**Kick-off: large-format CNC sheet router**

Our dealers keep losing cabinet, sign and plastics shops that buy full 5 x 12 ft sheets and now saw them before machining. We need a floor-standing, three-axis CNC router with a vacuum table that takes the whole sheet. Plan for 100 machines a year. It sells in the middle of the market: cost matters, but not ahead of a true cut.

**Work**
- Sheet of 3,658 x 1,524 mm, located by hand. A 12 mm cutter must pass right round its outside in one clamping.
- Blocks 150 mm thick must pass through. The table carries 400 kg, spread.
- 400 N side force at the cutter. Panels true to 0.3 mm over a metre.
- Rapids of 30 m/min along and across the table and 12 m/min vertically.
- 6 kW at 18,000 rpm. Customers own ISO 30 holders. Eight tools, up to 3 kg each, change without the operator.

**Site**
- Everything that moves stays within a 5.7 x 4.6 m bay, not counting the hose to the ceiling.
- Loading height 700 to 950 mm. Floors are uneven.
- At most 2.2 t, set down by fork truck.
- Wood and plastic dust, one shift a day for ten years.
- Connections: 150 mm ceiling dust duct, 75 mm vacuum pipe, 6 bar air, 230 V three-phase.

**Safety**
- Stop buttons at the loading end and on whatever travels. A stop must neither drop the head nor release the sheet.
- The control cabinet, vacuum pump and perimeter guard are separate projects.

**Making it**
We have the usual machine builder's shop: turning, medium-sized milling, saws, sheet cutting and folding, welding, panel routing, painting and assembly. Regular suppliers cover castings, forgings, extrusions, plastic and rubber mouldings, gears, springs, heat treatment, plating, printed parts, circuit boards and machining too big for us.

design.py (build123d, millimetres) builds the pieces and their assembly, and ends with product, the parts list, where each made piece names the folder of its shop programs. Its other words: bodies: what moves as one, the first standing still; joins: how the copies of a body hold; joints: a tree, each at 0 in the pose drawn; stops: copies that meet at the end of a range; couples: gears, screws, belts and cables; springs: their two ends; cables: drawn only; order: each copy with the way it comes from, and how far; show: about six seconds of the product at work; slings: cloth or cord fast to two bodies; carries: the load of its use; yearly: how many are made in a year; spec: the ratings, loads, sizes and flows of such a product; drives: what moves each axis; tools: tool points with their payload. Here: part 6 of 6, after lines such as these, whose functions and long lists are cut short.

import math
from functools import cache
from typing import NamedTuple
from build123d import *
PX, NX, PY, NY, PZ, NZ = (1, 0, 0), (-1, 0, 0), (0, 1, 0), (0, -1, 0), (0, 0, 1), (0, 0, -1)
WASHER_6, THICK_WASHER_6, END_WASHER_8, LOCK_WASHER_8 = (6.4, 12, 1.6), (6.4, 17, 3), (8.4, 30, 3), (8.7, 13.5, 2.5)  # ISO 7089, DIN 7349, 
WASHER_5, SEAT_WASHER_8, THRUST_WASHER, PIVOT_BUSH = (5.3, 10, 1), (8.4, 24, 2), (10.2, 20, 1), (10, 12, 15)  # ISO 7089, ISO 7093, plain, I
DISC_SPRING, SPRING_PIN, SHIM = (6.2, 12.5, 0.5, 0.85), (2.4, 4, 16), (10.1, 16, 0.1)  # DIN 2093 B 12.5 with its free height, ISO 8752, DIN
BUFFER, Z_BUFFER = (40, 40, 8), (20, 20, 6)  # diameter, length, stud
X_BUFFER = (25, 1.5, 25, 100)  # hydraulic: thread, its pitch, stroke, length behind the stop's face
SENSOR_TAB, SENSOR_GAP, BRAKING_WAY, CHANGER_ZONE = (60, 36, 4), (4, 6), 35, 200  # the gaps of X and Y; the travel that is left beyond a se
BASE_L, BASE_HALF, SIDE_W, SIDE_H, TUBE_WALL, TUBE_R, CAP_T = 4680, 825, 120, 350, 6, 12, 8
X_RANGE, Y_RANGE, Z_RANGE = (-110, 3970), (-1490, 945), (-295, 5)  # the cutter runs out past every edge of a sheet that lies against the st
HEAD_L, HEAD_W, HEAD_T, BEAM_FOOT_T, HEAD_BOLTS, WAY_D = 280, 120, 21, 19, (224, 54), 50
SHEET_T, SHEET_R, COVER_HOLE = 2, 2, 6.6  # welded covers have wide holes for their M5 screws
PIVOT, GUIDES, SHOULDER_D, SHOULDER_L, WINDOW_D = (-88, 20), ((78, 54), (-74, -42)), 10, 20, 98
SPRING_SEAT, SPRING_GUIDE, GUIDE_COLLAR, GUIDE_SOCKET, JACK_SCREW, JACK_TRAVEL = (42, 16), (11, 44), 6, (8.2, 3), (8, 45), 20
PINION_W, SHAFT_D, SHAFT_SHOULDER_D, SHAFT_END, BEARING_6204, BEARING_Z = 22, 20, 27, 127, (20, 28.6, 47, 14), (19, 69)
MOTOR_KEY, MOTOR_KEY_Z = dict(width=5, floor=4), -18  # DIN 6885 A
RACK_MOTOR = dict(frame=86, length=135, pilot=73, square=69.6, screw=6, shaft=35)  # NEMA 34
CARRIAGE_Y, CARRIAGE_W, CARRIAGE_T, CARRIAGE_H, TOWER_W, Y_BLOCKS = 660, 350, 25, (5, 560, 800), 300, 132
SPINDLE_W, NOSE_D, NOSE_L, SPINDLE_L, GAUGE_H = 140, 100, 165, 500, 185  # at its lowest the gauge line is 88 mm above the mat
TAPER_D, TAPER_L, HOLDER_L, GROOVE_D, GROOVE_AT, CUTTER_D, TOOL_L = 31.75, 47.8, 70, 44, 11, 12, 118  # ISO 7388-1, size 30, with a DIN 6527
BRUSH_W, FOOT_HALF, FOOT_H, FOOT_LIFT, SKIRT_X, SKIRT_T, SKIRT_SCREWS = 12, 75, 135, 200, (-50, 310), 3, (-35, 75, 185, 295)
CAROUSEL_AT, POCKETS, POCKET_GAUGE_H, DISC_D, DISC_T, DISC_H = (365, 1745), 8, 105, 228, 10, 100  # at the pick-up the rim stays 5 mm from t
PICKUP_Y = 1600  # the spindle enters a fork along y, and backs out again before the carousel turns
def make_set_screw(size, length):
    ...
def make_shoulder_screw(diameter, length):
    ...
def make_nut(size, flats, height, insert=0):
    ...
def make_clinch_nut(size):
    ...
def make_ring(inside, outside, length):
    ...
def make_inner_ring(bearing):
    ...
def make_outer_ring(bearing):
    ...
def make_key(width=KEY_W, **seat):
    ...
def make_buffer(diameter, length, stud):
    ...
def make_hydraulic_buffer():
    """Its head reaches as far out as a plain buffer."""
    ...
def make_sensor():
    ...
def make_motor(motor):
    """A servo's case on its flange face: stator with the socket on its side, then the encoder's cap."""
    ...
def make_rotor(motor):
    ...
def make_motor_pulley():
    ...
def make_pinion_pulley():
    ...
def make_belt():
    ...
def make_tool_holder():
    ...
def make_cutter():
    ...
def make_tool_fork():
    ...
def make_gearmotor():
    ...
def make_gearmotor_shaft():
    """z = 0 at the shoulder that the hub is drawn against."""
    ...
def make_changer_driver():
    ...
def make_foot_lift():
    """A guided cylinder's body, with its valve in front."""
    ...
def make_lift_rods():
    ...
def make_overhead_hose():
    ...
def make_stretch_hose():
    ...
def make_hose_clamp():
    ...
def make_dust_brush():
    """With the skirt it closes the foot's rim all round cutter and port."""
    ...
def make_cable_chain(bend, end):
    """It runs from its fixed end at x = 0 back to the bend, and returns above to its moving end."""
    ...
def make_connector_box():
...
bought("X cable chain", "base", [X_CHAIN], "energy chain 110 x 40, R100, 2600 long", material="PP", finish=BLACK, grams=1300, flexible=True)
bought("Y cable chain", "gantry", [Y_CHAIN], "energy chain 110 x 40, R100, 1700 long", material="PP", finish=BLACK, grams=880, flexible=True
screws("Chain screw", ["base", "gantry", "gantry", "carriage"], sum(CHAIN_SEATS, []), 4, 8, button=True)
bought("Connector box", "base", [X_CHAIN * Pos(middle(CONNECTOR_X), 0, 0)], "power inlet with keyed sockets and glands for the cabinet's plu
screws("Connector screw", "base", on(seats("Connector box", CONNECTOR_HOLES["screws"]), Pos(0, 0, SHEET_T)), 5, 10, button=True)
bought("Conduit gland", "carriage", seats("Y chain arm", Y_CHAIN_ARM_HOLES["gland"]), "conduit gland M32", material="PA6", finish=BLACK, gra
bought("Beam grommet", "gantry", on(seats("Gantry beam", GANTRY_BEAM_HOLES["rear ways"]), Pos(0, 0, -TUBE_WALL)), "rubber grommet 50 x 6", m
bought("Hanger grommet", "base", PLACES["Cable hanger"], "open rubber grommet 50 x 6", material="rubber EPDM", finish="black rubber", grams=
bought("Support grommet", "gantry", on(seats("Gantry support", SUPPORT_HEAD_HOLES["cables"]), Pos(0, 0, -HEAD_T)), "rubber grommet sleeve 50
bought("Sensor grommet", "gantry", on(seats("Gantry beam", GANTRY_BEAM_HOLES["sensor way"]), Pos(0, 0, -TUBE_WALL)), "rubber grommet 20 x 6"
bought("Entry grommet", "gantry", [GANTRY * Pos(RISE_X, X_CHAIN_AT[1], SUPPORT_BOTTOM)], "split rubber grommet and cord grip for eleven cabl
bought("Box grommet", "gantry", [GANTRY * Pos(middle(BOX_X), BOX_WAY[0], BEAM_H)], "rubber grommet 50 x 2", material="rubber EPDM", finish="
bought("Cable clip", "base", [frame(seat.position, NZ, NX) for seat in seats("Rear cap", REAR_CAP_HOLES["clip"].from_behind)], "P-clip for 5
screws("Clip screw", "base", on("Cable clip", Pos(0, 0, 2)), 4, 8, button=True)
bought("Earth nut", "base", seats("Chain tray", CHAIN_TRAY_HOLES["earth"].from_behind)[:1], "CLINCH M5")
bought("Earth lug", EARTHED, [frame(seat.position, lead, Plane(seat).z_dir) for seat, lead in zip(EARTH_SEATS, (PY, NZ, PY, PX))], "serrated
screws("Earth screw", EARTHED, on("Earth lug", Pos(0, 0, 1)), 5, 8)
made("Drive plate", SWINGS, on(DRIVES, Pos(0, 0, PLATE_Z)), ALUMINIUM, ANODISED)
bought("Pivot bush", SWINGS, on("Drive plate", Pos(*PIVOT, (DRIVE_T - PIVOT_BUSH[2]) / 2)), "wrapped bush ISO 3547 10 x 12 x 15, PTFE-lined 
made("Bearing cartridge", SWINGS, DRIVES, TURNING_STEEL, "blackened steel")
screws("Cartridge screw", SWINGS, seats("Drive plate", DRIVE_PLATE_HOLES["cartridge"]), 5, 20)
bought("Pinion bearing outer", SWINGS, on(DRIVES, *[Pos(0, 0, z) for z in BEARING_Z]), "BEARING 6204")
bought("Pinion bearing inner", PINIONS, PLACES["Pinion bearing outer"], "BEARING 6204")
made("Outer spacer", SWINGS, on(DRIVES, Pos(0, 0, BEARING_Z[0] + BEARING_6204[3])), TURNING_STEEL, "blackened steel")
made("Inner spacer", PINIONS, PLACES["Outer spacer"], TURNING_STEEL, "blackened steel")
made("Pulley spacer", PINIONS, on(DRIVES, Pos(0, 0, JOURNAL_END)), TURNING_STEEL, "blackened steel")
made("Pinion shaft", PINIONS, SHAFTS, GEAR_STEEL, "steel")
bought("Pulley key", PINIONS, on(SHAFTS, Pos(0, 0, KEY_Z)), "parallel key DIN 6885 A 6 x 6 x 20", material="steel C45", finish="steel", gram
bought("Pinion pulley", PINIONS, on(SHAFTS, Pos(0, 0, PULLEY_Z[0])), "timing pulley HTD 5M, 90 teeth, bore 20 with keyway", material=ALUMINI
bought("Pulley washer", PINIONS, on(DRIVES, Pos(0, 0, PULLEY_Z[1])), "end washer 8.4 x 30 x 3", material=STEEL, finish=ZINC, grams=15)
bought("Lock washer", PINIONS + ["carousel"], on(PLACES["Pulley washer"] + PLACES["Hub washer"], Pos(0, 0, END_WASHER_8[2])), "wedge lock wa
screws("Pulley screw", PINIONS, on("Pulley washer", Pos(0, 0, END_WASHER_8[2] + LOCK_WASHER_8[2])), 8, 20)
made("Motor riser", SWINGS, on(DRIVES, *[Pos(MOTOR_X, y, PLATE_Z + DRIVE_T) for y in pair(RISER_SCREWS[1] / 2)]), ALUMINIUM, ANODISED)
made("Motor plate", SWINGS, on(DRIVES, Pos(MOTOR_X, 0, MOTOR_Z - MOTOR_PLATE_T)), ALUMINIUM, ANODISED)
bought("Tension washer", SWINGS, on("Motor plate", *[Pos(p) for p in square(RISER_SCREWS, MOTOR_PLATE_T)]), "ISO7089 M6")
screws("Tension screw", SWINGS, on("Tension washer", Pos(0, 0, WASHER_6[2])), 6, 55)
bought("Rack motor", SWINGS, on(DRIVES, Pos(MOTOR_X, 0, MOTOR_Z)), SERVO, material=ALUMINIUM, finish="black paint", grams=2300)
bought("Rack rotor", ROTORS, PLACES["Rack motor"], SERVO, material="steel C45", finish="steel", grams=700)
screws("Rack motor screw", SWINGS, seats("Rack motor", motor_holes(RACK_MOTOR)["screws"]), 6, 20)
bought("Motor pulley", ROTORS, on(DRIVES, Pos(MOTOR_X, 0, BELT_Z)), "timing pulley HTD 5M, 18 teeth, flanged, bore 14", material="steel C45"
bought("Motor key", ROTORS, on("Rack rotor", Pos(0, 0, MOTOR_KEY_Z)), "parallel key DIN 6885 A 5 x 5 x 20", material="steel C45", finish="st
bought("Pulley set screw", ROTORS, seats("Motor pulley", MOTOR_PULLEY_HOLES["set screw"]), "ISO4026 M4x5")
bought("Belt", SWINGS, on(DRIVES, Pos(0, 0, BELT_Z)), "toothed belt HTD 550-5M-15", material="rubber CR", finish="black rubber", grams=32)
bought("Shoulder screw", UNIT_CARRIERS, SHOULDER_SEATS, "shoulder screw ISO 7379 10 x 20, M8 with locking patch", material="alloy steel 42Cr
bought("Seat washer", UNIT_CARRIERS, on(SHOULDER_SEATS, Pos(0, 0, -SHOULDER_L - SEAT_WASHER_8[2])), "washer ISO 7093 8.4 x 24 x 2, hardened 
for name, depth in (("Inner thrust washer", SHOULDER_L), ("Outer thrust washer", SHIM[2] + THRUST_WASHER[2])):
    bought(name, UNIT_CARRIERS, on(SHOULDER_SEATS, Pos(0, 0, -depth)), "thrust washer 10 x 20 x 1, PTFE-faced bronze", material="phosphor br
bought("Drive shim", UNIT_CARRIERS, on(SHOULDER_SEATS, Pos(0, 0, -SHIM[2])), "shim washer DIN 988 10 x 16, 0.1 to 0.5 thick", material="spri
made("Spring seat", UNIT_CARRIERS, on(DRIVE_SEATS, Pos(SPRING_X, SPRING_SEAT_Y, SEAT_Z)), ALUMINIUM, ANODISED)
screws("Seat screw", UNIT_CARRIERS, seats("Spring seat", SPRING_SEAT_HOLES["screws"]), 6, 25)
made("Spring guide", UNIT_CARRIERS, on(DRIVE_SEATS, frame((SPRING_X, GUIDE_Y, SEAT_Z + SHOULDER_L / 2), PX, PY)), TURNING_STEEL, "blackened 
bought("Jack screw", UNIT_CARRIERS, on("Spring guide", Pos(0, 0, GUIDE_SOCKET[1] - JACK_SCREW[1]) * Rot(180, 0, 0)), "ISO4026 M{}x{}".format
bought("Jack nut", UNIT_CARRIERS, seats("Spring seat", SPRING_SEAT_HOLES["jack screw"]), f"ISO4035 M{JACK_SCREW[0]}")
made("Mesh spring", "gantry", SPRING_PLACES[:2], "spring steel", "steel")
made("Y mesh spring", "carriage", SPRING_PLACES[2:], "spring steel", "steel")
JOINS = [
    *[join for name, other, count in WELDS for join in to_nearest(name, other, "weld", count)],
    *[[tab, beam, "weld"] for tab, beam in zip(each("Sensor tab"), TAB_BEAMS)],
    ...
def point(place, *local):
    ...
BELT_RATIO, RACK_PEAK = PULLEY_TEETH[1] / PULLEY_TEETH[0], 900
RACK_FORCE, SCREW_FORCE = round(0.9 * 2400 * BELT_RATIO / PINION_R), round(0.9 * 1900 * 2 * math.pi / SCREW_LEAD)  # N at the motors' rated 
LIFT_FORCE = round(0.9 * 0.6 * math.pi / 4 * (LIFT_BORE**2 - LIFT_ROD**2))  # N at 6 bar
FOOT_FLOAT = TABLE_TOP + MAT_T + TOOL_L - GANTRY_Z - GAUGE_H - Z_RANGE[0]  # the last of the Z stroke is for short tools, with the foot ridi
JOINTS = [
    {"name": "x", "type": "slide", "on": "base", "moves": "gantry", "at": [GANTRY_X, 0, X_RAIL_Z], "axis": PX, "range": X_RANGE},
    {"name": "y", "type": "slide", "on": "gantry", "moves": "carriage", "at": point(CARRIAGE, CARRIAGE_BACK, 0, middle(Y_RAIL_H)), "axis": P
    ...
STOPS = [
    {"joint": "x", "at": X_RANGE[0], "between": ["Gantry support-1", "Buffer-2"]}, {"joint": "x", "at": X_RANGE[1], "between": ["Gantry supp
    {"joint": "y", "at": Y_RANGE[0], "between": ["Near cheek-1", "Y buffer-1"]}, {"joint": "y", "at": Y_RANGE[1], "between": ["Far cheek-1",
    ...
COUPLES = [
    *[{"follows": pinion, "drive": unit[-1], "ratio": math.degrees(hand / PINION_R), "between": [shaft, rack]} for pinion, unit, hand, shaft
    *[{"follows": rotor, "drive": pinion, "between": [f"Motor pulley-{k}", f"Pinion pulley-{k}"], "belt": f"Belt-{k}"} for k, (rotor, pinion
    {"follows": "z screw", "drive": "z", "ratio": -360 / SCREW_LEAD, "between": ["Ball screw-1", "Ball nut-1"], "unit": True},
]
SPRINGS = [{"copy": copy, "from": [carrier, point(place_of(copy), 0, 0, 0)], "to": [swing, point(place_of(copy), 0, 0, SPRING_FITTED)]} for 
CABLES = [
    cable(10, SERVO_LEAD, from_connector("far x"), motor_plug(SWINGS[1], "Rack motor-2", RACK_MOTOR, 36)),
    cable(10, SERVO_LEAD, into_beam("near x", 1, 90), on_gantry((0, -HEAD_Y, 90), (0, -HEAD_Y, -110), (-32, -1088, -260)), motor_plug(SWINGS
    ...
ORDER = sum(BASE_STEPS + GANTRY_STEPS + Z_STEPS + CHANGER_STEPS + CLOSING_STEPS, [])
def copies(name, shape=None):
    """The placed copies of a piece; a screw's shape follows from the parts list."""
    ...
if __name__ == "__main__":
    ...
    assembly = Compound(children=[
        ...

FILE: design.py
        *copies("Rod nut", make_nut(10, 16, 8.4, insert=3)),  # Rod nut
        *copies("Foot lift", make_foot_lift()),  # Foot lift
        *copies("Foot lift screw"),  # Foot lift screw
        *copies("Lift rods", make_lift_rods()),  # Lift rods
        *copies("Dust foot", make_dust_foot()),  # Dust foot
        *copies("Dust foot screw"),  # Dust foot screw
        *copies("Chip guard", make_chip_guard()),  # Chip guard
        *copies("Guard screw"),  # Guard screw
        *copies("Chip skirt", make_chip_skirt()),  # Chip skirt
        *copies("Skirt strip", make_skirt_strip()),  # Skirt strip
        *copies("Skirt screw"),  # Skirt screw
        *copies("Dust tube", make_dust_tube()),  # Dust tube
        *copies("Dust spigot", make_dust_spigot()),  # Dust spigot
        *copies("Duct flange", make_duct_flange()),  # Duct flange
        *copies("Flange screw"),  # Flange screw
        *copies("Dust brush", make_dust_brush()),  # Dust brush
        *copies("Brush screw"),  # Brush screw
        *copies("Stretch hose", make_stretch_hose()),  # Stretch hose
        *copies("Overhead hose", make_overhead_hose()),  # Overhead hose
        *copies("Hose clamp", make_hose_clamp()),  # Hose clamp
        *copies("Changer arm", make_changer_arm()),  # Changer arm
        *copies("Changer bolt"),  # Changer bolt
        *copies("Changer shelf", make_changer_shelf()),  # Changer shelf
        *copies("Shelf screw"),  # Shelf screw
        *copies("Driver stay", make_driver_stay()),  # Driver stay
        *copies("Stay screw"),  # Stay screw
        *copies("Driver spacer", make_driver_spacer()),  # Driver spacer
        *copies("Changer driver", make_changer_driver()),  # Changer driver
        *copies("Driver screw"),  # Driver screw
        *copies("Gearmotor", make_gearmotor()),  # Gearmotor
        *copies("Gearmotor shaft", make_gearmotor_shaft()),  # Gearmotor shaft
        *copies("Gearmotor screw"),  # Gearmotor screw
        *copies("Hub key", make_key()),  # Hub key
        *copies("Carousel hub", make_carousel_hub()),  # Carousel hub
        *copies("Hub washer", make_ring(*END_WASHER_8)),  # Hub washer
        *copies("Hub screw"),  # Hub screw
        *copies("Carousel disc", make_carousel_disc()),  # Carousel disc
        *copies("Disc screw"),  # Disc screw
        *copies("Tool fork", make_tool_fork()),  # Tool fork
        *copies("Fork screw"),  # Fork screw
        *copies("Tool holder", make_tool_holder()),  # Tool holder
        *copies("Cutter", make_cutter()),  # Cutter
        *copies("Stop angle", make_stop_angle()),  # Stop angle
        *copies("Y stop angle", make_y_stop_angle()),  # Y stop angle
        *copies("Stop screw"),  # Stop screw
        *copies("Buffer", make_hydraulic_buffer()),  # Buffer
        *copies("Buffer nut", make_nut(X_BUFFER[0], 32, 6)),  # Buffer nut
        *copies("Y buffer", make_buffer(*BUFFER)),  # Y buffer
        *copies("Z buffer", make_buffer(*Z_BUFFER)),  # Z buffer
        *copies("Sensor tab", make_sensor_tab()),  # Sensor tab
        *copies("Home sensor", make_sensor()),  # Home sensor
        *copies("End sensor", make_sensor()),  # End sensor
        *copies("Sensor nut", make_nut(12, 18, 6)),  # Sensor nut
        *copies("Chain tray", make_chain_tray()),  # Chain tray
        *copies("Tray tail", make_tray_tail()),  # Tray tail
        *copies("Tray screw"),  # Tray screw
        *copies("Y tray screw"),  # Y tray screw
        *copies("Tray nut", make_clinch_nut(4)),  # Tray nut
        *copies("X chain arm", make_x_chain_arm()),  # X chain arm
        *copies("X arm screw"),  # X arm screw
        *copies("Y chain arm", make_y_chain_arm()),  # Y chain arm
        *copies("Y arm screw"),  # Y arm screw
        *copies("X cable chain", make_cable_chain(*X_CHAIN_SHAPE)),  # X cable chain
        *copies("Y cable chain", make_cable_chain(*Y_CHAIN_SHAPE)),  # Y cable chain
        *copies("Chain screw"),  # Chain screw
        *copies("Connector box", make_connector_box()),  # Connector box
        *copies("Connector screw"),  # Connector screw
        *copies("Conduit gland", make_conduit_gland()),  # Conduit gland
        *copies("Beam grommet", make_grommet(WAY_D, TUBE_WALL)),  # Beam grommet
        *copies("Hanger grommet", make_grommet(WAY_D, TUBE_WALL)),  # Hanger grommet
        *copies("Support grommet", make_grommet(WAY_D, HEAD_T + BEAM_FOOT_T + TUBE_WALL)),  # Support grommet
        *copies("Sensor grommet", make_grommet(20, TUBE_WALL)),  # Sensor grommet
        *copies("Entry grommet", make_entry_grommet()),  # Entry grommet
        *copies("Box grommet", make_grommet(WAY_D, SHEET_T)),  # Box grommet
        *copies("Cable clip", make_cable_clip()),  # Cable clip
        *copies("Clip screw"),  # Clip screw
        *copies("Earth nut", make_clinch_nut(5)),  # Earth nut
        *copies("Earth lug", make_earth_lug()),  # Earth lug
        *copies("Earth screw"),  # Earth screw
        *copies("Drive plate", make_drive_plate()),  # Drive plate
        *copies("Pivot bush", make_ring(*PIVOT_BUSH)),  # Pivot bush
        *copies("Bearing cartridge", make_bearing_cartridge()),  # Bearing cartridge
        *copies("Cartridge screw"),  # Cartridge screw
        *copies("Pinion bearing outer", make_outer_ring(BEARING_6204)),  # Pinion bearing outer
        *copies("Pinion bearing inner", make_inner_ring(BEARING_6204)),  # Pinion bearing inner
        *copies("Outer spacer", make_outer_spacer()),  # Outer spacer
        *copies("Inner spacer", make_inner_spacer()),  # Inner spacer
        *copies("Pulley spacer", make_pulley_spacer()),  # Pulley spacer
        *copies("Pinion shaft", make_pinion_shaft()),  # Pinion shaft
        *copies("Pulley key", make_key()),  # Pulley key
        *copies("Pinion pulley", make_pinion_pulley()),  # Pinion pulley
        *copies("Pulley washer", make_ring(*END_WASHER_8)),  # Pulley washer
        *copies("Lock washer", make_ring(*LOCK_WASHER_8)),  # Lock washer
        *copies("Pulley screw"),  # Pulley screw
        *copies("Motor riser", make_motor_riser()),  # Motor riser
        *copies("Motor plate", make_motor_plate()),  # Motor plate
        *copies("Tension washer", make_ring(*WASHER_6)),  # Tension washer
        *copies("Tension screw"),  # Tension screw
        *copies("Rack motor", make_motor(RACK_MOTOR)),  # Rack motor
        *copies("Rack rotor", make_rotor(RACK_MOTOR)),  # Rack rotor
        *copies("Rack motor screw"),  # Rack motor screw
        *copies("Motor pulley", make_motor_pulley()),  # Motor pulley
        *copies("Motor key", make_key(**MOTOR_KEY)),  # Motor key
        *copies("Pulley set screw", make_set_screw(4, 5)),  # Pulley set screw
        *copies("Belt", make_belt()),  # Belt
        *copies("Shoulder screw", make_shoulder_screw(SHOULDER_D, SHOULDER_L)),  # Shoulder screw
        *copies("Seat washer", make_ring(*SEAT_WASHER_8)),  # Seat washer
        *copies("Inner thrust washer", make_ring(*THRUST_WASHER)),  # Inner thrust washer
        *copies("Outer thrust washer", make_ring(*THRUST_WASHER)),  # Outer thrust washer
        *copies("Drive shim", make_ring(*SHIM)),  # Drive shim
        *copies("Spring seat", make_spring_seat()),  # Spring seat
        *copies("Seat screw"),  # Seat screw
        *copies("Spring guide", make_spring_guide()),  # Spring guide
        *copies("Jack screw", make_set_screw(*JACK_SCREW)),  # Jack screw
        *copies("Jack nut", make_nut(8, 13, 4)),  # Jack nut
        *copies("Mesh spring", make_mesh_spring()),  # Mesh spring
        *copies("Y mesh spring", make_y_mesh_spring()),  # Y mesh spring
    ])

product = {
    "name": "Moving-gantry CNC sheet router, 5 x 12 ft",
    "yearly": 100,

    "pieces": PIECES,
    "bodies": BODIES,
    "joins": JOINS,
    "joints": JOINTS,
    "stops": STOPS,
    "couples": COUPLES,
    "springs": SPRINGS,
    "slings": [["Near bellows-1", "gantry", "carriage"], ["Far bellows-1", "gantry", "carriage"], ["Stretch hose-1", "carriage", "foot"], ["X cable chain-1", "base", "gantry"], ["Y cable chain-1", "gantry", "carriage"]],
    # The peaks are the current limits set in the drivers; those of X and Y stay under what the springs keep in mesh.
    "drives": [
        {"joint": "x", "by": ["Rack motor-1", "Rack rotor-1"], "rated": 2 * RACK_FORCE, "peak": 2 * RACK_PEAK, "speed": 500},  # Rack motor-2 on the far side gives half of this force
        {"joint": "y", "by": ["Rack motor-3", "Rack rotor-3"], "rated": RACK_FORCE, "peak": RACK_PEAK, "speed": 500},
        {"joint": "z", "by": ["Z motor-1", "Z rotor-1"], "rated": SCREW_FORCE, "peak": 3000, "speed": 200, "brake": True},  # the balance cylinder's 415 N of lift is not counted
        {"joint": "spindle", "by": ["Spindle-1", "Spindle shaft-1"], "rated": 3.2, "peak": 4.8, "speed": 108000},
        {"joint": "carousel", "by": ["Gearmotor-1", "Gearmotor shaft-1"], "rated": 20, "peak": 30, "speed": 90},
        {"joint": "foot", "by": ["Foot lift-1", "Lift rods-1"], "rated": LIFT_FORCE, "peak": LIFT_FORCE, "speed": 300},
    ],
    "tools": [{"on": "Tool holder-1", "at": point(TOOL_AXIS, 0, 0, GAUGE_H - TOOL_L), "payload_kg": 3}],
    # Rails, all from the cabinet, where each has its breaker or fuse, through the connector box on the base:
    #   servo drives, 230 V, 4 A rated and 7 A at the limit each; inverter, 230 V 22 A; 24 V 5 A; 48 V 3 A.
    # Near X, far X, Y and Z motors: a servo drive each, over a 10 mm hybrid cable (4 x 1.5 mm2, encoder pair) to the motor's keyed socket.
    # Z brake: the Z drive's brake output, in series with the safety relay, over two more cores of the Z cable; it is open only while that servo gives torque.
    # Spindle: the inverter, over the shielded 14 mm cable (4 x 4 mm2) and the conduit.
    # Tool-release valve: switched on both poles. Its 24 V come over a core of their own through the cabinet's standstill monitor and the safety relay; a gantry board output closes its return.
    # Spindle fan and foot lift's valve: gantry board outputs behind its 2 A fuse. Thermal switch, tool clamped, drawbar open and foot up: its inputs, with 24 V and 0 V. All in the conduit's 6 mm cable.
    # Gantry board: its rails, bus and stop channels come in the 8 mm control cable; its outputs, inputs and the release rail in the 6 mm signal cable.
    # Y and Z sensors: gantry board inputs, 5 mm cables. X sensors: controller inputs, 5 mm cables to the connector and, at the loading end, the junction box.
    # Carousel: its driver beside it, fed with 48 V and its bus through the gantry board; 8 mm motor and encoder cable.
    # Stop buttons: two channels in series through those on the beam's ends (gantry board, control cable), the one at the loading end (junction box)
    #   and the one on the cabinet's hand keypad, to the safety relay, which brakes and then cuts all drives and drops the Z brake.
    # Zone valves and vacuum switch: controller outputs and input, through the junction box, which also passes the switch's tube from the header.
    # Earth: base, X tray, gantry and carriage each have a 6 mm2 lead and a screw of their own; motors and spindle have the earth cores of their cables.
    # Air: the shop's line enters at the regulator; 6 bar go on to the connector box, and from there to the release valve, the foot lift and the balance cylinder.
    "cables": CABLES,
    "order": ORDER,
    "show": [
        {"move": {"foot": FOOT_LIFT, "y": PICKUP_Y - CARRIAGE_Y - CHANGER_ZONE, "z": POCKET_GAUGE_H - GAUGE_H}, "seconds": 0.7},
        {"move": {"y": PICKUP_Y - CARRIAGE_Y}, "seconds": 0.4},
        {"move": {"y": PICKUP_Y - CARRIAGE_Y - CHANGER_ZONE}, "seconds": 0.4},
        {"move": {"x": 900, "y": -100, "foot": 0, "carousel": 90, "spindle": -720}, "seconds": 0.9},
        {"move": {"z": Z_RANGE[0] + FOOT_FLOAT, "spindle": -1440}, "seconds": 0.5},
        {"move": {"x": 2900, "spindle": -2880}, "seconds": 1.2},
        {"move": {"y": -1250, "spindle": -3960}, "seconds": 0.8},
        {"move": {"x": 900, "spindle": -5400}, "seconds": 1.2},
        {"move": {"y": -100, "spindle": -6480}, "seconds": 0.8},
        {"move": {"z": 0, "spindle": -7200}, "seconds": 0.6},
    ],
    "carries": [{"on": TABLE, "newtons": 4000}],
    "spec": {"grams": 1800000, "loads": [{"on": "Cutter-1", "newtons": 400, "way": PX, "at": point(TOOL_AXIS, 0, 0, GAUGE_H - TOOL_L + 10)}]},
}
